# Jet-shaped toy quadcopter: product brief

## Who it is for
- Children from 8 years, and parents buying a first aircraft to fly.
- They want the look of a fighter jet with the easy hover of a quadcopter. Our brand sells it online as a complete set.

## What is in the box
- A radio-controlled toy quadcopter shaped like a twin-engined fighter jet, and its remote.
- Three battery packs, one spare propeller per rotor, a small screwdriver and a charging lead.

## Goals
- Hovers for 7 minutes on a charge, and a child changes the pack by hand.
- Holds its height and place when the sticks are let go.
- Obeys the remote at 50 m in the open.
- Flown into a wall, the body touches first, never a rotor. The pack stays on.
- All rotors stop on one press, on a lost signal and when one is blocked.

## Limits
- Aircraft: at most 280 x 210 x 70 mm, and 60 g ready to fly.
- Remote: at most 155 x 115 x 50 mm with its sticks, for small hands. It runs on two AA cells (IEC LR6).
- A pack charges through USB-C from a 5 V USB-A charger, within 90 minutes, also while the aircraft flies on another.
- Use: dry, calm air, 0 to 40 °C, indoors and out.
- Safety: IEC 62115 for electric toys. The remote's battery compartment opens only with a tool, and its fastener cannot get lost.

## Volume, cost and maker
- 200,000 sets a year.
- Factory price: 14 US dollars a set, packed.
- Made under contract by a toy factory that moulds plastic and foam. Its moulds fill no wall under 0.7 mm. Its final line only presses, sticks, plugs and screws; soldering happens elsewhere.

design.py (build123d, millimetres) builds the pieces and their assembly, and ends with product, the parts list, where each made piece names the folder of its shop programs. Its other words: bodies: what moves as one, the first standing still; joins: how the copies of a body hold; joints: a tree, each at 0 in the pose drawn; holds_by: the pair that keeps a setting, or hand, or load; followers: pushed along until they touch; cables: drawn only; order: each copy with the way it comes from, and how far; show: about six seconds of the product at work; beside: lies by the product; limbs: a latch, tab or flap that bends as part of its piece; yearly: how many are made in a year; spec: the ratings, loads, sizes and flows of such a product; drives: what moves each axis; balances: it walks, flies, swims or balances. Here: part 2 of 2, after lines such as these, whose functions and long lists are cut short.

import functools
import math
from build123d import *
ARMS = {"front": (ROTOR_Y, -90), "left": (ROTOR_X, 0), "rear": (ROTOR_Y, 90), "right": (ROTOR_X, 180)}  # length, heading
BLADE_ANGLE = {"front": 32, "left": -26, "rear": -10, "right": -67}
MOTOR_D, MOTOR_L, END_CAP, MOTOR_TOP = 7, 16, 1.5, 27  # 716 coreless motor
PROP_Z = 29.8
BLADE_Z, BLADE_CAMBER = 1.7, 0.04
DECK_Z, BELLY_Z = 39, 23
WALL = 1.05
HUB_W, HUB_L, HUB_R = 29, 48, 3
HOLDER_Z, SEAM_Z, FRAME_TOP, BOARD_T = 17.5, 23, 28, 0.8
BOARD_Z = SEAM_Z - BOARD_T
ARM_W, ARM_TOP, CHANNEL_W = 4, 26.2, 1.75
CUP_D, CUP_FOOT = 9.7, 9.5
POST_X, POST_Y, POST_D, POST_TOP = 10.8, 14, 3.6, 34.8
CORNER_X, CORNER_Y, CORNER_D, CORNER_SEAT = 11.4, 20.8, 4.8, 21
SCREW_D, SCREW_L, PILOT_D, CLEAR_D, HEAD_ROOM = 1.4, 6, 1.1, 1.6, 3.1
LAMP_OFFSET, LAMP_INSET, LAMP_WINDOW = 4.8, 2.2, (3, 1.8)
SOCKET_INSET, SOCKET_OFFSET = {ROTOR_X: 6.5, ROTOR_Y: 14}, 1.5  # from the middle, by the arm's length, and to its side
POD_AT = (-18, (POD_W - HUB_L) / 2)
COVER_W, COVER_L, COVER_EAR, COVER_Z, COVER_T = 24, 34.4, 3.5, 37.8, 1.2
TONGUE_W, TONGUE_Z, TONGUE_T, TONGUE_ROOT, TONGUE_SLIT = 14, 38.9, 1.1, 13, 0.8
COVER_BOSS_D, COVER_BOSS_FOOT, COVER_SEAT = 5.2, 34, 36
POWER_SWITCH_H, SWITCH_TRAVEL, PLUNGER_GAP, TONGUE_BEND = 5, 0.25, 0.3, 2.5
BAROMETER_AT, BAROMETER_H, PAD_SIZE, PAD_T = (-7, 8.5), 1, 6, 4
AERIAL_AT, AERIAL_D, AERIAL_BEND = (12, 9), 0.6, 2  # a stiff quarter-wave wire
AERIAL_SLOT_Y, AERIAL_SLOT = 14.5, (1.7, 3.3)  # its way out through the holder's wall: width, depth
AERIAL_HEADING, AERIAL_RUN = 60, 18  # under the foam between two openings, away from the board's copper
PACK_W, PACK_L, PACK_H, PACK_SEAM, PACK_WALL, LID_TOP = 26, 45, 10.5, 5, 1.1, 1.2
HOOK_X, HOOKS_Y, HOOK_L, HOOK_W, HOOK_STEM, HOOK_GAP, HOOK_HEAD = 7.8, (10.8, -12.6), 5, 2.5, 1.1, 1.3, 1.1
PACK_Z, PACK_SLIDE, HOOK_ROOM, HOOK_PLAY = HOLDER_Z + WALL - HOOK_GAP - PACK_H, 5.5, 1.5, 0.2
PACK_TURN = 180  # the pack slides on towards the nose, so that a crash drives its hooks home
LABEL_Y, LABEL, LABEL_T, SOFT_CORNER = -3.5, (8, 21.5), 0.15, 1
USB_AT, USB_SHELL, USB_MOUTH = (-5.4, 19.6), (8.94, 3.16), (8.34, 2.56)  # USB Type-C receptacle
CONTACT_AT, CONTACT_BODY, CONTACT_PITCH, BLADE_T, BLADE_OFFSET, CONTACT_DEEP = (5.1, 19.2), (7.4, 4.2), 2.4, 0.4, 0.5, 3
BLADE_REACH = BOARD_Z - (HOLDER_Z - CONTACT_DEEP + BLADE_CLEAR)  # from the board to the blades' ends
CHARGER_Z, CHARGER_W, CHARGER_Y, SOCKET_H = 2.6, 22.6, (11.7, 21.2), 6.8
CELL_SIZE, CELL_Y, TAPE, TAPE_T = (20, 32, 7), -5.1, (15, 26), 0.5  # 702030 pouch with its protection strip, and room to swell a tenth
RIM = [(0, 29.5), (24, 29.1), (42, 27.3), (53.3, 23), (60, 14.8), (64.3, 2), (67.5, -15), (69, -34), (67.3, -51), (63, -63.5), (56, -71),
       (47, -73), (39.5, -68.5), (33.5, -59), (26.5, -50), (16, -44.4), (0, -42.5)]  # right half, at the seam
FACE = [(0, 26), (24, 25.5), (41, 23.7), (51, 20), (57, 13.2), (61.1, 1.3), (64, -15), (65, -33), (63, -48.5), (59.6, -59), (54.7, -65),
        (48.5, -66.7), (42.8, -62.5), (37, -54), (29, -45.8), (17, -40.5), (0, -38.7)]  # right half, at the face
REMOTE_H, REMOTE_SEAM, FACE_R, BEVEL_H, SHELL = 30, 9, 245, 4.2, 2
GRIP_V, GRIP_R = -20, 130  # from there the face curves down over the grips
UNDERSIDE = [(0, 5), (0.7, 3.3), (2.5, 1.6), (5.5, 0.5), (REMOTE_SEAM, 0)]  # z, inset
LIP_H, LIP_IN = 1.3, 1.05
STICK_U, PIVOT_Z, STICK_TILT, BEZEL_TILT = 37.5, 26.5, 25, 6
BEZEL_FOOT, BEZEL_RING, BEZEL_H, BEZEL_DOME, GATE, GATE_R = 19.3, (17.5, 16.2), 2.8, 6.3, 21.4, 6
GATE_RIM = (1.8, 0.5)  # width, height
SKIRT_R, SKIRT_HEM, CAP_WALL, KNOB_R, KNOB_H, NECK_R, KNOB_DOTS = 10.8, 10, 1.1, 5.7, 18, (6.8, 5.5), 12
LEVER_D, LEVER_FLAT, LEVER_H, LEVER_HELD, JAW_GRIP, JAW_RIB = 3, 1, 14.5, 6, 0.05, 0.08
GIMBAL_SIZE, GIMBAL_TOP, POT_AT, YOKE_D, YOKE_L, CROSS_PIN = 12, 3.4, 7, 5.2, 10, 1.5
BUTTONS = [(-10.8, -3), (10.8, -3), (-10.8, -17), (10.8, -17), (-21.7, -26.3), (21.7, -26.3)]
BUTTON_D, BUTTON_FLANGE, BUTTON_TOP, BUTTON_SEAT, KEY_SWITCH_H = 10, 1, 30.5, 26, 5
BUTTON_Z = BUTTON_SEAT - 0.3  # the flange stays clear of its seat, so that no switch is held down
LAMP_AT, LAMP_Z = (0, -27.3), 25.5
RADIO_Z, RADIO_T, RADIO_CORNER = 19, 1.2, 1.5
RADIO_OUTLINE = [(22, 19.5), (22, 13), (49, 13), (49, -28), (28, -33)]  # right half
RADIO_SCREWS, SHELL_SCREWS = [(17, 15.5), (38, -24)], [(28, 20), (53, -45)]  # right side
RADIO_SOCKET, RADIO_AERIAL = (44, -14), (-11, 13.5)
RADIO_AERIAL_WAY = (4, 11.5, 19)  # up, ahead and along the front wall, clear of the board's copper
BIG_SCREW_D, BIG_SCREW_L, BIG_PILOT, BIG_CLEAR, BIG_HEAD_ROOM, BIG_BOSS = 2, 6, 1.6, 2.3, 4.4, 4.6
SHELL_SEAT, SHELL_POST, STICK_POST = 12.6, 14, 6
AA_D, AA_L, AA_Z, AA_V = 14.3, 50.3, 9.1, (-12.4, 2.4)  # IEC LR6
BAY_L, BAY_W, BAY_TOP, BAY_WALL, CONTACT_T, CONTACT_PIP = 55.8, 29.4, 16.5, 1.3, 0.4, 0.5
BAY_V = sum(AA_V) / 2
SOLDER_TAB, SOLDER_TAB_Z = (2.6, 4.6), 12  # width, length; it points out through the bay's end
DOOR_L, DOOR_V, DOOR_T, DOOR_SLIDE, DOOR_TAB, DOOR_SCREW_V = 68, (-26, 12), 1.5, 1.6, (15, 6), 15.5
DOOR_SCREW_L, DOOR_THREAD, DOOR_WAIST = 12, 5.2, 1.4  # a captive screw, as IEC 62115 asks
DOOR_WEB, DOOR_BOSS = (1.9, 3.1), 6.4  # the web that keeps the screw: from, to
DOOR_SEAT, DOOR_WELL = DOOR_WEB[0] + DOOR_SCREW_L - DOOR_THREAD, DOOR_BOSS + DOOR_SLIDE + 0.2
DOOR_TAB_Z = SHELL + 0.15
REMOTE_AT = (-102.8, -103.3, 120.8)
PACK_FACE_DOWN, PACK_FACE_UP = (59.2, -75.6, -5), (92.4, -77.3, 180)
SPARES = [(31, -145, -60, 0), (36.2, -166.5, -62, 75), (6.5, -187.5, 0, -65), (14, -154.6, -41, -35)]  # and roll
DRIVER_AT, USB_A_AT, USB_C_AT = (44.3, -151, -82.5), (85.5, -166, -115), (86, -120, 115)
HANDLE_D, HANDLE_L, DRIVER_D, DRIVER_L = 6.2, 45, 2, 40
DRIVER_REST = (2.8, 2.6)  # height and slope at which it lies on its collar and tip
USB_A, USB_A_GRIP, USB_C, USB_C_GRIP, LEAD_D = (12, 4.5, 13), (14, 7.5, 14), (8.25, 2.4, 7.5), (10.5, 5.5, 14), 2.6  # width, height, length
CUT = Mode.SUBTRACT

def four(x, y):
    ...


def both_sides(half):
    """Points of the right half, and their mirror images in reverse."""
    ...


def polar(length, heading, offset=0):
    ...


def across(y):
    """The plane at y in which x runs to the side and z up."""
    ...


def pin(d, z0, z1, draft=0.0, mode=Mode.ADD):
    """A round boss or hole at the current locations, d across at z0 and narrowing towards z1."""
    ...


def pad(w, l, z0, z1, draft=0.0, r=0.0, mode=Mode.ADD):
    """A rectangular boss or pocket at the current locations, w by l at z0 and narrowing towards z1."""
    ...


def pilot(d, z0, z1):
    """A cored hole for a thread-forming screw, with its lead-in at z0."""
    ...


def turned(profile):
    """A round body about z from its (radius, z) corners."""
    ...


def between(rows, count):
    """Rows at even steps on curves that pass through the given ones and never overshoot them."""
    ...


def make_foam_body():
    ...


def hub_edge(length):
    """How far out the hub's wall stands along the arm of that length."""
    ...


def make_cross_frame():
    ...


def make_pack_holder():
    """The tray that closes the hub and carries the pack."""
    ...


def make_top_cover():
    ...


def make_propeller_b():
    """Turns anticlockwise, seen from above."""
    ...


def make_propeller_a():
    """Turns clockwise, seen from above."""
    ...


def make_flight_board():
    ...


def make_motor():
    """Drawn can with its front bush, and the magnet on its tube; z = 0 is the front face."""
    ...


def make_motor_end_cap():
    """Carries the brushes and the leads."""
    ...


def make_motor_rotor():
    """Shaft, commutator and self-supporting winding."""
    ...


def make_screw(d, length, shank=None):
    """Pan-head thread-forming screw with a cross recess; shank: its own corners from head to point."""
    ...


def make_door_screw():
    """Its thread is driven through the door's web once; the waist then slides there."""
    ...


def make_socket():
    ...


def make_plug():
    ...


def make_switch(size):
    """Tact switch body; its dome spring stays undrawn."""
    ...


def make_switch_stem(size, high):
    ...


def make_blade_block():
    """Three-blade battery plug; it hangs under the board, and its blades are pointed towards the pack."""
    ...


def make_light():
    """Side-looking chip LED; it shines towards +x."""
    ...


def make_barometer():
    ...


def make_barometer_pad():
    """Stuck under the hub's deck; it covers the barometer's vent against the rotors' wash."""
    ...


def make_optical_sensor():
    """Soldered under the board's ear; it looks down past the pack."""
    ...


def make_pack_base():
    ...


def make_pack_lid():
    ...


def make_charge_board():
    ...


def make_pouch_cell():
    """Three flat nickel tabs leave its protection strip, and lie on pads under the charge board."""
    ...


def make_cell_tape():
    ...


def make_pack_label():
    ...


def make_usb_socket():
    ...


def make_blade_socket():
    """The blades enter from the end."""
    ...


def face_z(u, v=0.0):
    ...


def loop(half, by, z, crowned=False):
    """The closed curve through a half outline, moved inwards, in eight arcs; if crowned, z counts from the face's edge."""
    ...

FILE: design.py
@functools.cache
def upper_form(wall=0.0):
    """The upper shell as a solid: side, bevel and crowned face; with wall, the room inside it."""
    past = [(u + 0.15 * (u - a), v + 0.15 * (v - b)) for (u, v), (a, b) in zip(FACE, RIM)]
    with BuildPart() as crown:
        with BuildSketch(across(GRIP_V)) as section:
            with Locations((0, REMOTE_H - FACE_R)):
                Circle(FACE_R - wall)
            Rectangle(180, 90, mode=Mode.INTERSECT)
        extrude(amount=-60)
        revolve(section.sketch, Axis((0, GRIP_V, REMOTE_H - GRIP_R), (1, 0, 0)), 35)
    with BuildPart() as form:
        add(Solid.make_loft([loop(RIM, wall, REMOTE_SEAM - wall),
                             loop(RIM, wall + 0.3, -BEVEL_H - 0.5 * wall, True),
                             loop(past, 0.75 * wall + 0.2, 0.2 * BEVEL_H - wall, True),
                             loop(past, 0.75 * wall + 0.4, REMOTE_H + 3)], ruled=True))
        add(crown.part, mode=Mode.INTERSECT)
    return form.part


@functools.cache
def lower_form(wall=0.0):
    """The lower shell as a solid; with wall, the room inside it."""
    rise = (REMOTE_SEAM + 1.2 * wall - wall) / REMOTE_SEAM
    with BuildPart() as form:
        add(Solid.make_loft([loop(RIM, by + wall * (1 - 0.6 * by / UNDERSIDE[0][1]), wall + z * rise) for z, by in between(UNDERSIDE, 8)]))
    return form.part


def seam_band(by, z0, z1):
    return Solid.make_loft([loop(RIM, by, z0), loop(RIM, by + 0.05, z1)], ruled=True)


def bezel_place(side):
    return Pos(side * STICK_U, 0, face_z(STICK_U)) * Rot(0, side * BEZEL_TILT, 0)


@functools.cache
def bezel(wall=0.0):
    """The ring and dome round a stick; with wall, the room under them."""
    with BuildPart() as mound:
        with BuildSketch(Plane.XZ):
            with BuildLine():
                foot = (BEZEL_RING[1] - 0.5 - 0.3 * wall, BEZEL_H - 0.5 - wall)
                if wall:
                    Polyline((0, BEZEL_DOME + 2.6 - wall), (0, -5), (BEZEL_RING[0] - 0.3, -5), (BEZEL_RING[0] - 0.7, BEZEL_H - wall - 0.6), foot)
                else:
                    Polyline((0, BEZEL_DOME + 2.6), (0, -2), (BEZEL_FOOT + 1.2, -2), (BEZEL_RING[0], BEZEL_H), (BEZEL_RING[1], BEZEL_H), foot)
                ThreePointArc(foot, (GATE / 2 - 0.3 * wall, BEZEL_DOME - wall), (0, BEZEL_DOME + 2.6 - wall))
            make_face()
        revolve(axis=Axis.Z)
    return mound.part


def gate_rim(side):
    """The dome stands a little higher round the square opening."""
    wide, high = GATE_RIM
    with BuildPart() as rim:
        with Locations((side * STICK_U, 0)):
            pad(GATE + 2 * wide + 0.6, GATE + 2 * wide + 0.6, face_z(STICK_U), PIVOT_Z + 12, 3, GATE_R + wide)
        add(Pos(0, 0, high) * bezel_place(side) * bezel(), mode=Mode.INTERSECT)
    return rim.part


def stick_gates():
    """Cuts the square openings in which the caps swing."""
    with Locations((STICK_U, 0), (-STICK_U, 0)):
        pad(GATE + 2.4, GATE + 2.4, PIVOT_Z + 12, PIVOT_Z + 2, 10, GATE_R + 1.2, CUT)


@functools.cache
def make_remote_upper_shell():
    with BuildPart() as shell:
        add(upper_form())
        with Locations(bezel_place(1), bezel_place(-1)):
            add(bezel())
        add([gate_rim(1), gate_rim(-1)])
        add([upper_form(SHELL), seam_band(LIP_IN, REMOTE_SEAM - 0.5, REMOTE_SEAM + LIP_H + 0.2)], mode=CUT)
        with Locations(bezel_place(1), bezel_place(-1)):
            add(bezel(SHELL), mode=CUT)
        stick_gates()
        with Locations(BUTTONS):
            pin(BUTTON_D + 2.9, REMOTE_H - SHELL + 0.1, BUTTON_SEAT, 1)
            pin(BUTTON_D + 0.7, REMOTE_H + 1, BUTTON_SEAT, 1, CUT)
        with Locations(LAMP_AT):
            pin(3.3, REMOTE_H + 1, REMOTE_H - 3, mode=CUT)
        # bosses for the board and for the lower shell
        with BuildPart():
            for places, foot, tip in ((RADIO_SCREWS, RADIO_Z + RADIO_T, RADIO_Z + BIG_SCREW_L), (SHELL_SCREWS, SHELL_POST, SHELL_SEAT + BIG_SCREW_L + 4)):
                for u, v in places:
                    with Locations((u, v), (-u, v)):
                        pin(BIG_BOSS, face_z(u, v) - 1.2, foot, 0.6)
                        pilot(BIG_PILOT, foot, min(tip + 0.6, face_z(u, v) - 1.3))
    return shell.part


def door_plan(play=0.0, slide=0.0):
    with BuildSketch() as plan:
        with Locations((0, (sum(DOOR_V) + slide) / 2)):
            RectangleRounded(DOOR_L + 2 * play, DOOR_V[1] - DOOR_V[0] + 2 * play + slide, 2 + play)
        with Locations((0, DOOR_SCREW_V + slide - 4)):
            SlotCenterToCenter(8, 8 + 2 * play, rotation=90)
    return plan.sketch


def solder_tab_slots(mode=CUT):
    """The two solder tabs come up through these as their contacts are pushed home."""
    wide, long = SOLDER_TAB
    with Locations([((BAY_L + long) / 2, v) for v in AA_V]):
        pad(long + 0.8, wide + 0.6, DOOR_T, SOLDER_TAB_Z + CONTACT_T + 0.2, 0.6, mode=mode)


@functools.cache
def make_remote_lower_shell():
    with BuildPart() as shell:
        add([lower_form(), seam_band(LIP_IN + 0.2, REMOTE_SEAM - 0.5, REMOTE_SEAM + LIP_H)])
        add(lower_form(SHELL), mode=CUT)
        extrude(Plane.XY.offset(1) * door_plan(1.7, DOOR_SLIDE), amount=DOOR_T + 0.6)
        with Locations((0, BAY_V)):
            pad(BAY_L + 2 * BAY_WALL + 0.3, BAY_W + 2 * BAY_WALL + 0.3, DOOR_T + 1, BAY_TOP + BAY_WALL, 0.6, 2)
            with Locations((0, -10), (0, 6)):  # they back the board under the buttons
                pad(30, BAY_WALL, BAY_TOP + BAY_WALL, RADIO_Z, 2)
        with Locations((0, DOOR_SCREW_V + DOOR_SLIDE / 2)):
            pin(DOOR_WELL + 2 * BAY_WALL, DOOR_T + 1, DOOR_SEAT + 1.4, 1)
        with Locations((0, DOOR_SCREW_V)):
            pin(BIG_BOSS, DOOR_SEAT + 1, DOOR_SEAT + DOOR_THREAD + 2, 1)
            pilot(BIG_PILOT, DOOR_SEAT, DOOR_SEAT + DOOR_THREAD + 0.8)
        extrude(door_plan(0.15, DOOR_SLIDE), amount=DOOR_T, mode=CUT)
        with Locations((0, DOOR_SCREW_V + DOOR_SLIDE / 2)):
            pin(DOOR_WELL, DOOR_T, DOOR_SEAT, 1, CUT)
        with Locations((0, BAY_V)):
            pad(BAY_L + 0.3, BAY_W + 0.3, DOOR_T, BAY_TOP, 0.57, 0.7, CUT)
        with BuildSketch(Plane.YZ):  # the ridge between the cells
            Polygon((BAY_V - 1.6, BAY_TOP), (BAY_V - 0.5, BAY_TOP - 3.5), (BAY_V + 0.5, BAY_TOP - 3.5), (BAY_V + 1.6, BAY_TOP), align=None)
        extrude(amount=BAY_L / 2 - 8, both=True)
        with Locations([(side * (BAY_L - CONTACT_T) / 2, v) for side in (1, -1) for v in AA_V]):
            pad(CONTACT_T, 2, BAY_TOP, BAY_TOP + BAY_WALL, mode=CUT)
        solder_tab_slots()
        for side in (1, -1):  # windows for the door's tabs
            with Locations((side * DOOR_TAB[0], DOOR_V[0] + 1.6)):
                pad(DOOR_TAB[1] + 0.4, 3.5, DOOR_T, DOOR_T + 2, mode=CUT)
            with Locations((side * DOOR_TAB[0], DOOR_V[0] - 1)):
                pad(DOOR_TAB[1] + 0.4, 2, SHELL, DOOR_T + 2, mode=CUT)
        with Locations(both_sides(SHELL_SCREWS)):
            pin(BIG_HEAD_ROOM + 2.8, 1, SHELL_POST + 0.8, 0.6)
            pin(BIG_HEAD_ROOM + 0.3, -0.1, SHELL_SEAT, 0.6, CUT)
            pin(BIG_CLEAR, SHELL_SEAT, SHELL_POST, mode=CUT)
            pin(BIG_BOSS + 0.2, SHELL_POST + 0.8, SHELL_POST, 8, CUT)
        with Locations((STICK_U, 0), (-STICK_U, 0)):  # they back the board under the thumbs
            pin(STICK_POST, 1, RADIO_Z - 0.1, 0.6)
            pin(STICK_POST - 2.8, RADIO_Z - 0.1, SHELL, 0.6, CUT)
    return shell.part


@functools.cache
def make_cell_door():
    """Two tabs and a captive screw hold it."""
    with BuildPart() as door:
        extrude(door_plan(), amount=DOOR_T)
        for side in (1, -1):
            with Locations((side * DOOR_TAB[0], DOOR_V[0] + 0.7)):
                pad(DOOR_TAB[1], 1.4, DOOR_T, DOOR_TAB_Z)
            with Locations((side * DOOR_TAB[0], DOOR_V[0])):
                pad(DOOR_TAB[1], 2.8, DOOR_TAB_Z, DOOR_TAB_Z + 1.1, 8)
        with Locations([(0, v) for v in AA_V]):
            pad(36, 1.2, DOOR_T, AA_Z - AA_D / 2, 5)
        with Locations((0, DOOR_SCREW_V)):
            pin(DOOR_BOSS, DOOR_T, DOOR_WEB[1], 1)
            pin(BIG_BOSS + 0.4, DOOR_WEB[1], DOOR_SEAT, 1)
            pin(BIG_HEAD_ROOM, 0, DOOR_WEB[0], 1, CUT)
            # the web's hole is smaller than the thread, which backs out of the shell into the room above it
            pin(BIG_PILOT, *DOOR_WEB, mode=CUT)
            pin(BIG_CLEAR + 0.2, DOOR_SEAT, DOOR_WEB[1], 1, CUT)
    return door.part


@functools.cache
def make_stick_cap():
    """About the stick's pivot: domed skirt, tapered neck and a dished, dotted knob."""
    inner, dish = SKIRT_R - CAP_WALL, KNOB_H - 0.9
    neck_z, hollow_r = math.sqrt(SKIRT_R ** 2 - NECK_R[0] ** 2), NECK_R[0] - CAP_WALL - 0.1
    hollow = (hollow_r, math.sqrt(inner ** 2 - hollow_r ** 2))
    with BuildPart() as cap:
        with BuildSketch(Plane.XZ):
            with BuildLine():
                hem = polar(SKIRT_R, SKIRT_HEM)
                inner_hem = (math.sqrt(inner ** 2 - hem[1] ** 2), hem[1])
                RadiusArc(hem, (NECK_R[0], neck_z), -SKIRT_R)
                Polyline((NECK_R[0], neck_z), (KNOB_R, neck_z + 3), (NECK_R[1], KNOB_H - 0.6), (NECK_R[1] - 0.5, KNOB_H), (NECK_R[1] - 0.9, KNOB_H))
                TangentArc((0, dish), (NECK_R[1] - 0.9, KNOB_H), tangent=(1, 0))
                Polyline((0, dish), (0, dish - 1.3), (NECK_R[1] - CAP_WALL, dish - 1.3), (KNOB_R - CAP_WALL, neck_z + 2.6), hollow)
                RadiusArc(hollow, inner_hem, inner)
                Line(inner_hem, hem)
            make_face()
        revolve(axis=Axis.Z)
        with Locations((0, 0, KNOB_H - 0.6)), PolarLocations(3.7, KNOB_DOTS):
            pin(0.9, 0, 0.6, 20)
        # the socket for the lever: slit into two jaws, which a straight rib on its flat spreads
        mouth = LEVER_H - LEVER_HELD
        pin(LEVER_D + 2.6, dish - 1.3, mouth, 1)
        with BuildSketch(Plane.XY.offset(mouth)):
            Circle(LEVER_D / 2 - JAW_GRIP)
            split(bisect_by=Plane.YZ.offset(LEVER_FLAT), keep=Keep.BOTTOM)
        extrude(amount=LEVER_HELD, mode=CUT)
        pin(LEVER_D + 0.5, mouth, mouth + 0.4, 40, CUT)
        pad(0.9, LEVER_D + 3, mouth, LEVER_H, 1, mode=CUT)
        with BuildSketch(Plane.XZ):
            Polygon((LEVER_FLAT, mouth + 0.4), (LEVER_FLAT, LEVER_H), (LEVER_FLAT - JAW_RIB, LEVER_H), (LEVER_FLAT - JAW_RIB, mouth + 1.1), align=None)
        extrude(amount=0.5, both=True)
    return cap.part


@functools.cache
def make_button():
    """z = 0 is the top of its flange."""
    r, top, switch = BUTTON_D / 2, BUTTON_TOP - BUTTON_Z, RADIO_Z + RADIO_T + KEY_SWITCH_H - BUTTON_Z
    with BuildPart() as button:
        with BuildSketch(Plane.XZ):
            with BuildLine():
                Polyline((r - 0.9, top), (r - 0.4, top), (r - 0.08, top - 0.4), (r + 0.05, 0), (r + BUTTON_FLANGE, 0),
                         (r + BUTTON_FLANGE, -BUTTON_FLANGE), (r - 1, -BUTTON_FLANGE), (r - 1.15, top - 1.5),
                         (1.1, top - 1.5), (1, switch), (0, switch), (0, top - 0.4))
                TangentArc((0, top - 0.4), (r - 0.9, top), tangent=(1, 0))
            make_face()
        revolve(axis=Axis.Z)
    return button.part


def make_remote_board():
    with BuildPart() as board:
        with BuildSketch() as plan:
            Polygon(*both_sides(RADIO_OUTLINE)[::-1], align=None)
            fillet(plan.vertices(), RADIO_CORNER)
            with Locations(both_sides(RADIO_SCREWS)):
                Circle(BIG_CLEAR / 2, mode=CUT)
        extrude(amount=RADIO_T)
    return board.part


def make_stick_module():
    """Gimbal housing with two potentiometers, about its pivot; the window's edges stop the lever, and the centring springs stay undrawn."""
    foot, tilt = RADIO_Z + RADIO_T - PIVOT_Z, math.radians(STICK_TILT)
    window = LEVER_D / math.cos(tilt) + 2 * GIMBAL_TOP * math.tan(tilt)
    with BuildPart() as module:
        pad(GIMBAL_SIZE, GIMBAL_SIZE, foot, GIMBAL_TOP, 0, 1.5)
        for x, y, w, l in ((POT_AT, 0, 2.4, 7.6), (0, POT_AT, 7.6, 2.4)):
            with Locations((x, y)):
                pad(w, l, foot, 1.8)
        Cylinder(YOKE_D / 2 + 0.03, YOKE_L + 0.1, rotation=(0, 90, 0), mode=CUT)
        pad(window, window, GIMBAL_TOP, -GIMBAL_TOP, mode=CUT)
    return module.part


def make_stick_yoke():
    with BuildPart() as yoke:
        Cylinder(YOKE_D / 2, YOKE_L, rotation=(0, 90, 0))
        Box(2 * LEVER_D + 0.2, LEVER_D + 0.1, YOKE_D, mode=CUT)
        Cylinder(CROSS_PIN / 2 + 0.03, YOKE_D, rotation=(90, 0, 0), mode=CUT)
    return yoke.part


def make_stick_lever():
    with BuildPart() as lever:
        pin(LEVER_D, -CROSS_PIN, LEVER_H - 0.3)
        pin(LEVER_D, LEVER_H - 0.3, LEVER_H, 45)
        Cylinder(CROSS_PIN / 2, YOKE_D - 0.4, rotation=(90, 0, 0))
        with Locations((LEVER_FLAT + 1, 0)):
            pad(2, LEVER_D, LEVER_H - LEVER_HELD - 0.2, LEVER_H, mode=CUT)
    return lever.part


def make_indicator():
    """3 mm lamp on its leads; z = 0 is its flange."""
    with BuildPart() as lamp:
        pin(3.8, 0, 1)
        pin(3, 1, 3.7)
        with Locations((0, 0, 3.7)):
            Sphere(1.5)
        with GridLocations(2.54, 0, 2, 1):
            pad(0.5, 0.5, 0, RADIO_Z + RADIO_T - LAMP_Z)
    return lamp.part


def make_aa_cell():
    r = AA_D / 2
    return turned([(0, 0), (r - 0.4, 0), (r, 0.5), (r, AA_L - 1.7), (r - 0.4, AA_L - 1.2), (2.55, AA_L - 1.2), (2.55, AA_L), (0, AA_L)])


def make_contact(*poles):
    """A catalogue AA contact plate with its back at x = 0: a pip for "+", a conical spring for "-", a tang over each, and a solder tab behind a single one."""
    pitch, spring = AA_V[1] - AA_V[0], BAY_L - 2 * CONTACT_T - CONTACT_PIP - AA_L
    with BuildPart() as contact:
        with Locations((CONTACT_T / 2, 0)):
            pad(CONTACT_T, 10 + pitch * (len(poles) - 1), -5, BAY_TOP - AA_Z)
        for k, pole in enumerate(poles):
            y = pitch * (k - (len(poles) - 1) / 2)
            with Locations((CONTACT_T / 2, y)):
                pad(CONTACT_T, 2.06, 0, BAY_TOP + BAY_WALL - AA_Z)
            with Locations(Plane((CONTACT_T, y, 0), z_dir=(1, 0, 0))):
                if pole == "+":
                    pin(5, 0, CONTACT_PIP, 45)
                else:
                    pin(8, 0, spring + 0.3, 20)
                    pin(7, 0, spring + 0.3, 20, CUT)
        if len(poles) == 1:
            (wide, long), low = SOLDER_TAB, SOLDER_TAB_Z - AA_Z
            with Locations((-long / 2, 0)):
                pad(long, wide, low, low + CONTACT_T)
            with Locations((wide / 2 - long, 0)):
                pin(1, low, low + CONTACT_T, mode=CUT)
    return contact.part


# ================================================================== screwdriver and charging lead
def make_driver_handle():
    r = HANDLE_D / 2
    with BuildPart() as handle:
        with BuildSketch(Plane.XZ):
            with BuildLine():
                rings = [(r - deep, -at) for k in (30.5, 33.5, 36.5) for deep, at in ((0, k), (0.4, k + 0.2), (0.4, k + 0.7), (0, k + 0.9))]
                Polyline((r - 0.2, -8), (r - 0.3, -0.5), (r - 0.8, 0), (DRIVER_D / 2, 0), (DRIVER_D / 2, -12), (0, -12), (0, -HANDLE_L),
                         (r - 0.5, -HANDLE_L), (r, 0.5 - HANDLE_L), *rings[::-1], (r, -22))
                ThreePointArc((r, -22), (r - 0.8, -15), (r - 0.2, -8))
            make_face()
        revolve(axis=Axis.Z)
        with PolarLocations(r + 0.15, 6):
            pin(1.2, -HANDLE_L, 6.5 - HANDLE_L, mode=CUT)
    return handle.part


def make_driver_blade():
    r = DRIVER_D / 2
    with BuildPart() as blade:
        add(turned([(0, -12), (r, -12), (r, DRIVER_L - 1.5), (0.3, DRIVER_L), (0, DRIVER_L)]))
        with PolarLocations(r + 0.05, 4, 45):
            with Locations(Rot(0, 0, 45)):
                pad(1.1, 1.1, DRIVER_L, DRIVER_L - 3.5, 6, mode=CUT)
    return blade.part


def make_plug_grip(size):
    """Overmould with a ribbed strain relief; the plug points to +z."""
    w, h, length = size
    with BuildPart() as grip:
        pad(h, w, 0, -length, 0, h / 3)
        chamfer(grip.edges().group_by(Axis.Z)[0], 0.8)
        pin(4, -length, -length - 6)
        for k in range(3):
            pin(5.2 - 0.3 * k, -length - 2 * k, -length - 2 * k - 1.3)
    return grip.part


def make_plug_shell(size, r):
    """USB Type-A or Type-C plug shell."""
    w, h, length = size
    with BuildPart() as shell:
        pad(h, w, 0, length, 0, r)
        pad(h - 0.6, w - 0.6, length, 1.5, 0, max(r - 0.3, 0), CUT)
        if size == USB_A:
            with Locations((h / 4, 0)):
                pad(h / 2 - 0.4, w - 0.6, 1.5, length - 0.2)
            with Locations((-h / 2, 2.8), (-h / 2, -2.8)):
                pad(1, 2.3, length - 7, length - 5, mode=CUT)
    return shell.part


# ================================================================== places
ARM = {name: Rot(0, 0, heading) for name, (_, heading) in ARMS.items()}
AXIS = {name: Pos(*polar(*arm)) for name, arm in ARMS.items()}
CLOCKWISE, ANTICLOCKWISE = ("front", "rear"), ("left", "right")
ROTOR_ORDER = (*CLOCKWISE, *ANTICLOCKWISE)
FLIP, PACK_SEAT = Rot(180, 0, 0), Rot(0, 0, PACK_TURN)
SOCKET = {name: ARM[name] * Pos(SOCKET_INSET[length], SOCKET_OFFSET, BOARD_Z) * Rot(0, 0, 90) * FLIP for name, (length, _) in ARMS.items()}
LIGHT = {name: ARM[name] * Pos(hub_edge(length) - LAMP_INSET, LAMP_OFFSET, SEAM_Z) for name, (length, _) in ARMS.items()}
PACKS = [PACK_SEAT * Pos(0, 0, PACK_Z),
         Pos(*PACK_FACE_DOWN[:2], PACK_H + HOOK_GAP + HOOK_HEAD) * Rot(0, 0, PACK_FACE_DOWN[2]) * Rot(0, 180, 0),
         Pos(*PACK_FACE_UP[:2]) * Rot(0, 0, PACK_FACE_UP[2])]
REMOTE = Pos(*REMOTE_AT[:2]) * Rot(0, 0, REMOTE_AT[2])
STICKS = [REMOTE * Pos(side * STICK_U, 0, PIVOT_Z) for side in (-1, 1)]
KEYS = [REMOTE * Pos(u, v, RADIO_Z + RADIO_T) for u, v in BUTTONS]
REMOTE_PLUG = REMOTE * Pos(*RADIO_SOCKET, RADIO_Z) * Rot(0, 180, 0)


def lying(at, high):
    """Lays a piece's z axis level at that place, heading and height."""
    return Pos(*at[:2], high) * Rot(0, 0, at[2]) * Rot(0, 90, 0)


def on_floor(piece, x, y, heading, roll):
    place = Pos(x, y) * Rot(0, 0, heading) * Rot(roll, 0, 0) * Pos(0, 0, -BLADE_Z)
    return Pos(0, 0, -(place * piece).bounding_box().min.Z) * place


DRIVER = lying(DRIVER_AT, DRIVER_REST[0]) * Rot(0, DRIVER_REST[1], 0)
PLUG_A, PLUG_C = lying(USB_A_AT, USB_A_GRIP[1] / 2), lying(USB_C_AT, USB_C_GRIP[1] / 2)

if __name__ == "__main__":
    propeller_a, propeller_b = make_propeller_a(), make_propeller_b()
    motor, end_cap, rotor = make_motor(), make_motor_end_cap(), make_motor_rotor()
    small_screw, big_screw = make_screw(SCREW_D, SCREW_L), make_screw(BIG_SCREW_D, BIG_SCREW_L)
    socket, plug, light = make_socket(), make_plug(), make_light()
    pack_base, pack_lid, charge_board, cell, tape = make_pack_base(), make_pack_lid(), make_charge_board(), make_pouch_cell(), make_cell_tape()
    label, usb_socket, blade_socket = make_pack_label(), make_usb_socket(), make_blade_socket()
    module, yoke, lever, cap = make_stick_module(), make_stick_yoke(), make_stick_lever(), make_stick_cap()
    button, aa_cell = make_button(), make_aa_cell()
    key_switch, key_stem = make_switch(6), make_switch_stem(6, KEY_SWITCH_H)
    motor_at = {name: AXIS[name] * Pos(0, 0, MOTOR_TOP) for name in ARMS}
    propeller_at = {name: AXIS[name] * Pos(0, 0, PROP_Z) * Rot(0, 0, BLADE_ANGLE[name]) for name in ARMS}
    cell_end = BAY_L / 2 - CONTACT_T - CONTACT_PIP - AA_L
    assembly = Compound(children=[
        Location() * make_cross_frame(),  # Cross frame-1
        Location() * make_foam_body(),  # Foam body-1
        Location() * make_top_cover(),  # Top cover-1
        Location() * make_pack_holder(),  # Pack holder-1
        *[Pos(x, y, COVER_SEAT) * small_screw for x, y in four(POST_X, POST_Y)],  # Small screw
        *[Pos(x, y, CORNER_SEAT) * FLIP * small_screw for x, y in four(CORNER_X, CORNER_Y)],  # Small screw
        *[motor_at[name] * motor for name in CLOCKWISE],  # Motor A
        *[motor_at[name] * end_cap for name in CLOCKWISE],  # Motor A end cap
        *[motor_at[name] * rotor for name in CLOCKWISE],  # Motor A rotor
        *[motor_at[name] * motor for name in ANTICLOCKWISE],  # Motor B
        *[motor_at[name] * end_cap for name in ANTICLOCKWISE],  # Motor B end cap
        *[motor_at[name] * rotor for name in ANTICLOCKWISE],  # Motor B rotor
        *[propeller_at[name] * propeller_a for name in CLOCKWISE],  # Propeller A
        *[propeller_at[name] * propeller_b for name in ANTICLOCKWISE],  # Propeller B
        Pos(0, 0, BOARD_Z) * make_flight_board(),  # Flight board-1
        *[SOCKET[name] * socket for name in ROTOR_ORDER],  # Lead socket
        *[SOCKET[name] * plug for name in ROTOR_ORDER],  # Lead plug
        LIGHT["front"] * light,  # Green light-1
        LIGHT["rear"] * light,  # Red light-1
        *[LIGHT[name] * light for name in ANTICLOCKWISE],  # Blue light
        Pos(0, 0, SEAM_Z) * make_switch(4.5),  # Power switch-1
        Pos(0, 0, SEAM_Z) * make_switch_stem(4.5, POWER_SWITCH_H),  # Power switch stem-1
        Pos(*BAROMETER_AT, SEAM_Z) * make_barometer(),  # Barometer-1
        Pos(*BAROMETER_AT, FRAME_TOP - WALL - PAD_T) * make_barometer_pad(),  # Barometer pad-1
        PACK_SEAT * Pos(*CONTACT_AT, BOARD_Z) * make_blade_block(),  # Blade block-1
        Pos(*POD_AT, BOARD_Z) * make_optical_sensor(),  # Optical sensor-1
        *[place * pack_base for place in PACKS],  # Pack base
        *[place * pack_lid for place in PACKS],  # Pack lid
        *[place * Pos(0, CELL_Y, PACK_WALL) * tape for place in PACKS],  # Cell tape
        *[place * Pos(0, CELL_Y, PACK_WALL + TAPE_T) * cell for place in PACKS],  # Pouch cell
        *[place * Pos(0, 0, CHARGER_Z) * charge_board for place in PACKS],  # Charge board
        *[place * Pos(*USB_AT, CHARGER_Z + BOARD_T) * usb_socket for place in PACKS],  # USB socket
        *[place * Pos(*CONTACT_AT, CHARGER_Z + BOARD_T) * blade_socket for place in PACKS],  # Blade socket
        *[place * Pos(0, LABEL_Y, PACK_H - LABEL_T) * label for place in PACKS],  # Pack label
        REMOTE * make_remote_lower_shell(),  # Remote lower shell-1
        REMOTE * make_remote_upper_shell(),  # Remote upper shell-1
        REMOTE * Pos(0, 0, RADIO_Z) * make_remote_board(),  # Remote board-1
        *[place * module for place in STICKS],  # Stick module
        *[place * yoke for place in STICKS],  # Stick yoke
        *[place * lever for place in STICKS],  # Stick lever
        *[place * cap for place in STICKS],  # Stick cap
        *[place * key_switch for place in KEYS],  # Key switch
        *[place * key_stem for place in KEYS],  # Key switch stem
        *[REMOTE * Pos(u, v, BUTTON_Z) * button for u, v in BUTTONS],  # Button
        REMOTE * Pos(*LAMP_AT, LAMP_Z) * make_indicator(),  # Indicator-1
        REMOTE_PLUG * socket,  # Lead socket-5
        REMOTE_PLUG * plug,  # Lead plug-5
        REMOTE * Pos(BAY_L / 2, AA_V[0], AA_Z) * Rot(0, 0, 180) * make_contact("+"),  # Plus contact-1
        REMOTE * Pos(BAY_L / 2, AA_V[1], AA_Z) * Rot(0, 0, 180) * make_contact("-"),  # Minus contact-1
        REMOTE * Pos(-BAY_L / 2, BAY_V, AA_Z) * make_contact("-", "+"),  # Bridge contact-1
        *[REMOTE * Pos(side * cell_end, v, AA_Z) * Rot(0, side * 90, 0) * aa_cell for side, v in zip((1, -1), AA_V)],  # AA cell
        REMOTE * make_cell_door(),  # Cell door-1
        *[REMOTE * Pos(u, v, RADIO_Z) * FLIP * big_screw for u, v in both_sides(RADIO_SCREWS)],  # Remote screw
        *[REMOTE * Pos(u, v, SHELL_SEAT) * FLIP * big_screw for u, v in both_sides(SHELL_SCREWS)],  # Remote screw
        REMOTE * Pos(0, DOOR_SCREW_V, DOOR_WEB[0]) * FLIP * make_door_screw(),  # Door screw-1
        *[on_floor(propeller_a, *spare) * propeller_a for spare in SPARES[:2]],  # Propeller A
        *[on_floor(propeller_b, *spare) * propeller_b for spare in SPARES[2:]],  # Propeller B
        DRIVER * make_driver_handle(),  # Screwdriver handle-1
        DRIVER * make_driver_blade(),  # Screwdriver blade-1
        PLUG_A * make_plug_grip(USB_A_GRIP),  # USB-A grip-1
        PLUG_A * make_plug_shell(USB_A, 0.4),  # USB-A shell-1
        PLUG_C * make_plug_grip(USB_C_GRIP),  # USB-C grip-1
        PLUG_C * make_plug_shell(USB_C, 1.15),  # USB-C shell-1
    ])


# ================================================================== the product
UP, DOWN = [0, 0, 1], [0, 0, -1]
MOTOR_TORQUE, MOTOR_PEAK, MOTOR_RPM = 0.001, 0.0011, 50000  # N m, N m, running free
LEAD_COLOURS = {"A": ("red plastic", "blue plastic"), "B": ("white plastic", "black plastic")}
ROTORS = {name: ("A" if name in CLOCKWISE else "B", k % 2 + 1) for k, name in enumerate(ROTOR_ORDER)}  # hand, copy


def spot(place, *point):
    return [round(v, 4) for v in (place * Pos(*point)).position]


def way(place, *direction, by=1):
    return [round(by * (b - a), 4) for a, b in zip(spot(place, 0, 0, 0), spot(place, *Vector(*direction).normalized()))]


def copies(piece, numbers):
    return [f"{piece}-{k}" for k in numbers]


def put(names, direction=None, travel=30):
    return {"put": names, "from": direction, "travel": travel} if direction else {"put": names}

def cable(d, finish, place, points):
    return {"d": d, "finish": finish, "through": [["airframe", spot(place, *point), way(place, *direction)] for point, direction in points]}


def motor_unit(name):
    hand, k = ROTORS[name]
    return [f"Motor {hand}-{k}", f"Motor {hand} end cap-{k}", f"Motor {hand} rotor-{k}"]


def motor_leads(name):
    """From the plug in a loop of slack under the board, up through its notch, under the arm, down the cup and into the motor's foot."""
    length, foot = ARMS[name][0], MOTOR_TOP - MOTOR_L - END_CAP
    duct, channel, low = length - CUP_D / 2 - 0.6, ARM_TOP - WALL - 0.6, BOARD_Z - 1.8
    socket, notch = SOCKET_INSET[length], hub_edge(length) - WALL - 1
    turn = (notch - socket) / 2
    return [cable(0.5, colour, ARM[name], [
        ((socket + 0.6 * side, SOCKET_OFFSET + 1.75, BOARD_Z - 1), (0, 1, 0)), ((socket + turn, SOCKET_OFFSET + 2 + turn - 0.6 * side, low), (1, 0, 0)),
        ((notch - 0.3 * side, 2.3, low), (0, -1, 0)), ((notch - 0.2 * side, 0.33 * side, BOARD_Z + 0.3), UP), ((notch + 2, 0.33 * side, channel), (1, 0, 0)),
        ((duct - 3, 0.33 * side, channel), (1, 0, 0)), ((duct, 0.33 * side, channel - 3), DOWN),
        ((duct, 0.33 * side, foot), DOWN), ((duct + 2.5, 0.5 * side, foot - 2.5), (1, 0, 0)), ((duct + 5, 0.7 * side, foot), UP)])
        for side, colour in zip((1, -1), LEAD_COLOURS[ROTORS[name][0]])]


def cell_lead(colour, v, side):
    """From the eye of a contact's tab to the remote's plug, by a loop in the grip that lets the shells be laid side by side."""
    eye = BAY_L / 2 + SOLDER_TAB[1] - SOLDER_TAB[0] / 2
    return cable(0.7, colour, REMOTE, [
        ((eye, v, SOLDER_TAB_Z), (0, -1, -0.6)), ((32.5 + side, v - 7, 9), (0.1, -1, -0.2)), ((34 + side, -32, 6), (0.2, -1, 0)),
        ((41, -40 + side, 5), (1, 0, 0)), ((47 - side, -32, 6), (0, 1, 0.2)), ((37.5 + side, -20, 12 + side), (-0.4, 1, 0.8)),
        ((RADIO_SOCKET[0] - 1.75, RADIO_SOCKET[1] + side, RADIO_Z - 1), (1, 0, 0))])


def flight_aerial():
    """From the board's underside, out through the holder's slot, and up against the foam's belly."""
    (x, y), r, low = AERIAL_AT, AERIAL_BEND, BOARD_Z - AERIAL_BEND
    knee = Pos(HUB_W / 2 + 1.5 * r, AERIAL_SLOT_Y + r, low) * Rot(0, 0, AERIAL_HEADING)
    return cable(AERIAL_D, "white plastic", Location(), [
        ((x, y, BOARD_Z), DOWN), ((x, y + r, low), (0, 1, 0)), ((x, AERIAL_SLOT_Y - r, low), (0, 1, 0)), ((x + r, AERIAL_SLOT_Y, low), (1, 0, 0)),
        (spot(knee, 0, 0, 0), way(knee, 1, 0, 0)), (spot(knee, AERIAL_RUN, 0, BELLY_Z - AERIAL_D / 2 - low), way(knee, 1, 0, 0))])


def remote_aerial():
    """Up from the board, over its front edge, and along the shell's front wall."""
    r, ahead, along = RADIO_AERIAL_WAY
    return cable(AERIAL_D, "white plastic", REMOTE * Pos(*RADIO_AERIAL, RADIO_Z + RADIO_T), [
        ((0, 0, 0), UP), ((0, r, r), (0, 1, 0)), ((0, ahead - r, r), (0, 1, 0)), ((r, ahead, r), (1, 0, 0)), ((along, ahead, r), (1, 0, 0))])


def pack_steps(k):
    """The cell's tabs are soldered to the board's open underside in a jig; then both go into the base as one."""
    up, down = way(PACKS[k - 1], *UP), way(PACKS[k - 1], *DOWN)
    return [{"group": f"charger {k}", "steps": [put([f"Charge board-{k}"]), put([f"USB socket-{k}", f"Blade socket-{k}"], up, 10),
                                                put([f"Pouch cell-{k}"], down, 15)]},
            {"group": f"pack {k}", "steps": [put([f"Pack base-{k}"]), put([f"Cell tape-{k}"], up, 15), put([f"@charger {k}"], up, 15),
                                             put([f"Pack lid-{k}"], up, 15), put([f"Pack label-{k}"], up, 5)]}]


def made(folder, material, finish, **more):
    return {"folder": folder, "material": material, "finish": finish, **more}


def bought(name, material, finish, grams, **more):
    return {"bought": name, "material": material, "finish": finish, "grams": grams, **more}


BLACK, GLOSS = "#232323 plastic", "#151515 plastic"
MOTORS = {"A": "coreless motor 716 clockwise, 3.7 V 1.5 A under load, 0.65 ohm, 50,000 rpm free, shaft 0.8 x 8 out of the can, leads red and blue",
          "B": "coreless motor 716 anticlockwise, 3.7 V 1.5 A under load, 0.65 ohm, 50,000 rpm free, shaft 0.8 x 8 out of the can, leads white and black"}
POWER_SWITCH, KEY_SWITCH = "tact switch TL3305 4.5 x 4.5 x 5, 12 V 50 mA", "tact switch 6 x 6 x 5, 12 V 50 mA"
JOYSTICK = "two-axis potentiometer joystick 10 k, spring centred, with stops"
SCREWDRIVER, USB_LEAD = "cross-point screwdriver PH00, 85 long", "charging lead USB-A to USB-C, 5 V 1 A"
PARTS_ABOVE = ["Green light-1", "Red light-1", "Blue light-1", "Blue light-2", "Barometer-1"]
PARTS_BELOW = [*copies("Lead socket", range(1, 5)), "Blade block-1", "Optical sensor-1"]
CONTACTS = ["Plus contact-1", "Minus contact-1", "Bridge contact-1"]
SPARE_PROPELLERS = [*copies("Propeller A", (3, 4)), *copies("Propeller B", (3, 4))]
LOOSE_PACKS = [copy for piece in ("Pack base", "Pack lid", "Cell tape", "Pouch cell", "Charge board", "USB socket", "Blade socket", "Pack label")
               for copy in copies(piece, (2, 3))]
SIX = range(1, len(BUTTONS) + 1)
DRIVER_PARTS, LEAD_PARTS = ["Screwdriver handle-1", "Screwdriver blade-1"], ["USB-A grip-1", "USB-A shell-1", "USB-C grip-1", "USB-C shell-1"]
STICK_AXES = {"left stick": ("throttle", "yaw"), "right stick": ("pitch", "roll")}
STICK_NAMES = tuple(STICK_AXES)

product = {
    "name": "Foam fighter-jet quadcopter with remote",
    "yearly": 200000,
    "pieces": {
        "Cross frame": made("cross_frame", "ABS", GLOSS),
        "Foam body": made("foam_body", "foam", "#2b2826 plastic"),  # EPP beads, charged and steam-moulded at FOAM_DENSITY
        "Top cover": made("top_cover", "ABS", "#333333 plastic"),
        "Pack holder": made("pack_holder", "ABS", BLACK),
        "Propeller A": made("propeller_a", "PP", GLOSS),
        "Propeller B": made("propeller_b", "PP", GLOSS),
        "Flight board": made("flight_board", "FR4", "green plastic"),
        "Barometer pad": made("barometer_pad", "foam", "dark grey plastic"),
        "Small screw": {"bought": f"TAPPING {SCREW_D}x{SCREW_L}", "finish": "blackened steel"},
        **{f"Motor {hand}": bought(name, "steel DC01", "nickel", 2) for hand, name in MOTORS.items()},
        **{f"Motor {hand} end cap": bought(name, "PA6", BLACK, 0.14) for hand, name in MOTORS.items()},
        **{f"Motor {hand} rotor": bought(name, "stainless steel 420", "steel", 0.42) for hand, name in MOTORS.items()},
        "Lead socket": bought("board socket Pico-EZmate 2-way 3 A", "PA6", BLACK, 0.03),
        "Lead plug": bought("keyed plug Pico-EZmate 2-way 3 A", "PA6", "white plastic", 0.02),
        "Green light": bought("side-looking LED green 10 mA", "PC", "#30e050 plastic", 0.01),
        "Red light": bought("side-looking LED red 10 mA", "PC", "#f02020 plastic", 0.01),
        "Blue light": bought("side-looking LED blue 10 mA", "PC", "#3070ff plastic", 0.01),
        "Power switch": bought(POWER_SWITCH, "PA6", "steel", 0.12),
        "Power switch stem": bought(POWER_SWITCH, "PA6", BLACK, 0.03),
        "Barometer": bought("pressure sensor BMP280", "stainless steel 304", "steel", 0.01),
        "Blade block": bought(f"battery blade connector 3-way 2.4 pitch 7 A, {BLADE_REACH:.1f} high", "phosphor bronze", "brass", 0.3),
        "Optical sensor": bought("optical flow sensor 3 V, board-mounted, with lens", "PC", BLACK, 0.3),
        "Pack base": made("pack_base", "ABS", "#303032 plastic"),
        "Pack lid": made("pack_lid", "ABS", "#303032 plastic"),
        "Cell tape": made("cell_tape", "foam", "white plastic"),
        "Pack label": made("pack_label", "PET", "white plastic"),
        "Charge board": made("charge_board", "FR4", "green plastic"),
        "Pouch cell": bought("lithium polymer cell 702030, 3.7 V 350 mAh 25C, with protection, thermistor 10 k and solder tabs", "aluminium 5052-H32", "aluminium", 9),
        "USB socket": bought("USB-C receptacle, upright, 6 pins", "stainless steel 304", "steel", 0.4),
        "Blade socket": bought("battery blade socket 3-way 2.4 pitch 7 A, end entry, through-hole", "PA6", "grey plastic", 0.35),
        "Remote lower shell": made("remote_lower_shell", "ABS", "#2b2928 plastic"),
        "Remote upper shell": made("remote_upper_shell", "ABS", "#2b2928 plastic"),
        "Cell door": made("cell_door", "ABS", "#2b2928 plastic"),
        "Stick cap": made("stick_cap", "ABS", GLOSS),
        "Button": made("button", "ABS", "#3a3838 plastic"),
        "Remote board": made("remote_board", "FR4", "black plastic"),
        "Stick module": bought(JOYSTICK, "PA6", BLACK, 2.2),
        "Stick yoke": bought(JOYSTICK, "acetal (POM)", "white plastic", 0.2),
        "Stick lever": bought(JOYSTICK, "acetal (POM)", "white plastic", 0.4),
        "Key switch": bought(KEY_SWITCH, "PA6", "steel", 0.2),
        "Key switch stem": bought(KEY_SWITCH, "PA6", BLACK, 0.04),
        "Indicator": bought("LED lamp 3 mm red 5 mA", "PC", "#c01020 plastic", 0.1),
        "Plus contact": bought("AA battery contact plate, plus", "spring steel", "nickel", 0.45),
        "Minus contact": bought("AA battery contact spring, minus, free length 9", "spring steel", "nickel", 0.6, flexible=True),
        "Bridge contact": bought("AA battery contact spring and plate, double, free length 9", "spring steel", "nickel", 1.2, flexible=True),
        "AA cell": {"bought": "CELL AA", "grams": 23},
        "Remote screw": {"bought": f"TAPPING {BIG_SCREW_D}x{BIG_SCREW_L}", "finish": "blackened steel"},
        "Door screw": bought(f"captive thread-forming screw {BIG_SCREW_D} x {DOOR_SCREW_L}, pan head, waist {DOOR_WAIST}, thread {DOOR_THREAD} long",
                             "cold-heading steel C10C", "blackened steel", 0.3,
                             threads=[{"male": True, "d": BIG_SCREW_D, "pitch": -0.9, "from": [0, 0, DOOR_THREAD - DOOR_SCREW_L], "to": [0, 0, -DOOR_SCREW_L]}]),
        "Screwdriver handle": bought(SCREWDRIVER, "PP", BLACK, 1),
        "Screwdriver blade": bought(SCREWDRIVER, "steel C45", "nickel", 1.3),
        "USB-A grip": bought(USB_LEAD, "PVC", BLACK, 2.5),
        "USB-A shell": bought(USB_LEAD, "steel DC01", "nickel", 1.6),
        "USB-C grip": bought(USB_LEAD, "PVC", BLACK, 1.5),
        "USB-C shell": bought(USB_LEAD, "stainless steel 304", "nickel", 0.5),
    },
    "bodies": {
        "airframe": ["Cross frame-1"],
        **{f"{name} propeller": [f"Motor {hand} rotor-{k}", f"Propeller {hand}-{k}"] for name, (hand, k) in ROTORS.items()},
        "power stem": ["Power switch stem-1"],
        **{f"{name} yoke": [f"Stick yoke-{k}"] for k, name in enumerate(STICK_NAMES, 1)},
        **{f"{name} lever": [f"Stick lever-{k}", f"Stick cap-{k}"] for k, name in enumerate(STICK_NAMES, 1)},
        **{f"key {k}": [f"Button-{k}", f"Key switch stem-{k}"] for k in SIX},
    },
    "joins": [
        *[[f"Motor {hand}-{k}", "Cross frame-1", "press"] for hand, k in ROTORS.values()],
        *[[f"Propeller {hand}-{k}", f"Motor {hand} rotor-{k}", "press"] for hand, k in ROTORS.values()],
        *[[part, "Flight board-1", "solder"] for part in (*PARTS_ABOVE, *PARTS_BELOW, "Power switch-1")],
        *[[f"Lead plug-{k}", f"Lead socket-{k}", "press"] for k in range(1, 6)],  # all plugs have a friction lock, and pull out again
        ["Barometer pad-1", "Cross frame-1", "glue"],
        ["Pack lid-1", "Pack holder-1", "snap"],  # a hand slides the pack 5.5 off its pip and blades, and lowers it out of the keyholes
        *[join for k in (1, 2, 3) for join in (
            [f"Pack lid-{k}", f"Pack base-{k}", "snap"], [f"Cell tape-{k}", f"Pack base-{k}", "glue"], [f"Pouch cell-{k}", f"Cell tape-{k}", "glue"],
            *[[f"{part}-{k}", f"Charge board-{k}", "solder"] for part in ("USB socket", "Blade socket", "Pouch cell")],
            [f"Pack label-{k}", f"Pack lid-{k}", "glue"])],
        *[[part, "Remote board-1", "solder"] for part in (*copies("Stick module", (1, 2)), *copies("Key switch", SIX), "Indicator-1", "Lead socket-5")],
        *[[f"Stick cap-{k}", f"Stick lever-{k}", "press"] for k in (1, 2)],
        *[[f"Button-{k}", f"Key switch stem-{k}", "rests"] for k in SIX],
        *[[contact, "Remote lower shell-1", "press"] for contact in CONTACTS],
    ],
    "joints": [
        *[{"name": f"{name} rotor", "type": "hinge", "on": "airframe", "moves": f"{name} propeller", "at": spot(AXIS[name], 0, 0, PROP_Z), "axis": UP}
          for name in ROTORS],
        {"name": "power switch", "type": "slide", "on": "airframe", "moves": "power stem", "at": [0, 0, SEAM_Z + 3], "axis": DOWN, "range": [0, SWITCH_TRAVEL]},
        # A thumb moves the sticks and buttons, and the springs in their bought units bring them back
        *[{"name": axis, "type": "hinge", "on": on, "moves": moves, "at": spot(place, 0, 0, 0), "axis": way(place, *about),
           "range": [-STICK_TILT, STICK_TILT], "holds_by": "hand"}
          for name, place in zip(STICK_NAMES, STICKS)
          for axis, on, moves, about in zip(STICK_AXES[name], ("airframe", f"{name} yoke"), (f"{name} yoke", f"{name} lever"), ((-1, 0, 0), (0, 1, 0)))],
        *[{"name": f"button {k}", "type": "slide", "on": "airframe", "moves": f"key {k}", "at": spot(place, 0, 0, 3), "axis": DOWN, "range": [0, SWITCH_TRAVEL],
           "holds_by": "hand"} for k, place in enumerate(KEYS, 1)],
    ],
    "limbs": [{"name": "power tongue", "of": "Top cover-1",
               "box": [[-TONGUE_W / 2 - 0.3, -COVER_L / 2 - 1, SEAM_Z], [TONGUE_W / 2 + 0.3, TONGUE_ROOT, DECK_Z + 2]],
               "at": [0, TONGUE_ROOT, TONGUE_Z + TONGUE_T / 2], "axis": [1, 0, 0], "range": [0, TONGUE_BEND]}],
    "followers": [{"joint": "power switch", "between": ["Power switch stem-1", "power tongue"], "toward": -1}],
    "drives": [{"joint": f"{name} rotor", "by": [f"Motor {hand}-{k}", f"Motor {hand} rotor-{k}"], "rated": MOTOR_TORQUE, "peak": MOTOR_PEAK,
                "speed": MOTOR_RPM * 6, "brake": False} for name, (hand, k) in ROTORS.items()],
    "balances": True,
    # Rails
    #   VBAT 3.7 V: pouch cell, its protection strip (overcharge, deep discharge, short circuit), blade socket, blade block, flight board;
    #     2.4 A in a hover, 6 A at full throttle (the cell gives 8.7 A, the blades 7 A). The cell's thermistor goes by the middle blade.
    #   3.0 V, 40 mA: power switch, latch and regulator on the flight board, for controller, radio, gyro, barometer and optical sensor.
    #   5 V, 0.3 A: USB-C socket to the charger in each pack, which reads the same thermistor, charges only from 0 to 45 C, and has a timer.
    #   3 V, 30 mA: two AA cells to the remote's board, by contacts, a keyed plug and a fuse.
    # Loads and inputs
    #   Each motor, 1.5 A at full throttle: a 5 A MOSFET with freewheel diode, a 3 A keyed plug, two leads under its arm. No brakes, no encoders.
    #     The controller reads a shunt under each MOSFET in every pulse and holds that motor to 1.7 A; one that stays there is blocked, and all stop.
    #   Gyro, barometer and optical sensor: on the flight board and its I2C bus. Lights: a fifth MOSFET.
    #   Stop: the power switch, or the remote's stop key over the radio, takes all four gates low; resistors hold them low in reset.
    "cables": [
        *[lead for name in ROTORS for lead in motor_leads(name)],
        flight_aerial(),
        cell_lead("red plastic", AA_V[0], -0.6), cell_lead("black plastic", AA_V[1], 0.6),
        remote_aerial(),
        cable(LEAD_D, "black rubber", Location(), [
            (spot(PLUG_A, 0, 0, -USB_A_GRIP[2] - 6), way(PLUG_A, *DOWN)), ((94.3, -140, 7), (-0.25, 1, 0.4)), ((86, -128, 8.5), (-0.1, 1, 0)),
            ((92, -120.5, 7.5), (1, 0, -0.2)), ((98.5, -128, 6.5), (0, -1, 0)), ((96, -142, 8.5), (-0.45, -1, 0.2)), ((87.5, -160, 9.5), (-0.35, -1, 0)),
            ((85.5, -171, 9.3), (0, -1, -0.15)), ((92, -178.5, 5), (1, 0, -0.3)), ((98.5, -169, 2.5), (0.05, 1, 0)), ((98.5, -152, 2.5), (-0.15, 1, 0)),
            (spot(PLUG_C, 0, 0, -USB_C_GRIP[2] - 6), way(PLUG_C, *UP))]),
        cable(1.2, "black rubber", Location(), [
            ((73, -145.5, 6), (1, -0.3, 0)), ((84, -146.5, 8.5), (1, 0.3, 0.3)), ((96, -142.5, 11.3), (1, 0, 0)), ((101.3, -142.5, 6), DOWN),
            ((96, -142.5, 0.7), (-1, 0, 0)), ((91, -142.5, 5), (-0.4, 0, 1)), ((83.5, -143, 10.5), (-1, 0, 0.2))]),
    ],
    "order": [
        put(["Cross frame-1"]),
        put(["Barometer pad-1"], DOWN, 10),
        *[put(motor_unit(name), DOWN) for name in ROTORS],
        {"group": "flight electronics", "steps": [
            put(["Flight board-1"]), put(PARTS_ABOVE, UP, 10), put(["Power switch-1", "Power switch stem-1"], UP, 10), put(PARTS_BELOW, DOWN, 10)]},
        put(["@flight electronics"], DOWN),
        put(copies("Lead plug", range(1, 5)), DOWN, 6),  # they come on the motors' leads, and go into the board's open underside
        put(["Pack holder-1"], DOWN),
        put(copies("Small screw", range(5, 9)), DOWN),
        put(["Foam body-1"], UP, 45),
        put(["Top cover-1"], UP),
        put(copies("Small screw", range(1, 5)), UP),
        put([f"Propeller {hand}-{k}" for hand, k in ROTORS.values()], UP),
        *pack_steps(1),
        {"put": ["@pack 1"], "path": [way(PACK_SEAT, 0, -1, 0, by=PACK_SLIDE), [0, 0, -25]]},
        {"group": "remote electronics", "steps": [
            put(["Remote board-1"]), *[put([f"Key switch-{k}", f"Key switch stem-{k}"], UP, 10) for k in SIX],
            *[put([f"Stick {part}-{k}" for part in ("module", "yoke", "lever")], UP, 10) for k in (1, 2)], put(["Indicator-1"], UP, 10),
            put(["Lead socket-5"], DOWN, 10), put(copies("Stick cap", (1, 2)), UP, 20)]},
        {"group": "remote back", "steps": [put(["Remote lower shell-1"]), put(CONTACTS, DOWN, 25)]},
        {"group": "remote", "steps": [
            put(["Remote upper shell-1"]), put(copies("Button", SIX), DOWN, 25), put(["@remote electronics"], DOWN, 40),
            put(copies("Remote screw", range(1, 5)), DOWN, 20), put(["Lead plug-5"], DOWN, 10),
            put(["@remote back"], DOWN, 20), put(copies("Remote screw", range(5, 9)), DOWN, 25),
            put(copies("AA cell", (1, 2)), DOWN, 25), {"put": ["Cell door-1"], "path": [way(REMOTE, 0, 1, 0, by=DOOR_SLIDE), [0, 0, -15]]},
            put(["Door screw-1"], DOWN, 15)]},
        put(["@remote"], way(REMOTE, 0, 1, 0), 60),
        *pack_steps(2), put(["@pack 2"], UP),
        *pack_steps(3), put(["@pack 3"], UP),
        put(SPARE_PROPELLERS, UP, 10),
        put(DRIVER_PARTS, UP, 10),
        put(LEAD_PARTS, UP, 10),
    ],
    "beside": [*LOOSE_PACKS, *SPARE_PROPELLERS, *DRIVER_PARTS, *LEAD_PARTS],
    "show": [
        {"move": {"power tongue": TONGUE_BEND, "button 5": SWITCH_TRAVEL}, "seconds": 0.4},
        {"move": {"power tongue": 0, "button 5": 0}, "light": True, "seconds": 0.4},
        *[{"move": {**{f"{name} rotor": turns * (-360 if name in CLOCKWISE else 360) for name in ROTORS}, **sticks}, "seconds": 1.3, "steady": True}
          for turns, sticks in ((2, {"throttle": STICK_TILT}), (6, {"throttle": 0, "pitch": STICK_TILT}),
                                (10, {"pitch": 0, "yaw": -STICK_TILT, "roll": STICK_TILT}), (14, {"yaw": 0, "roll": 0}))],
    ],
    # Mass, all estimates: the aircraft with its pack, the remote with its cells, two loose packs, the small things.
    # Power and time are those of a hover, on 85% of the cell's 1.3 Wh.
    "spec": {"grams": 49 + 130 + 28 + 10, "volts": 3.7, "watts": 9, "run_hours": 0.12},
}
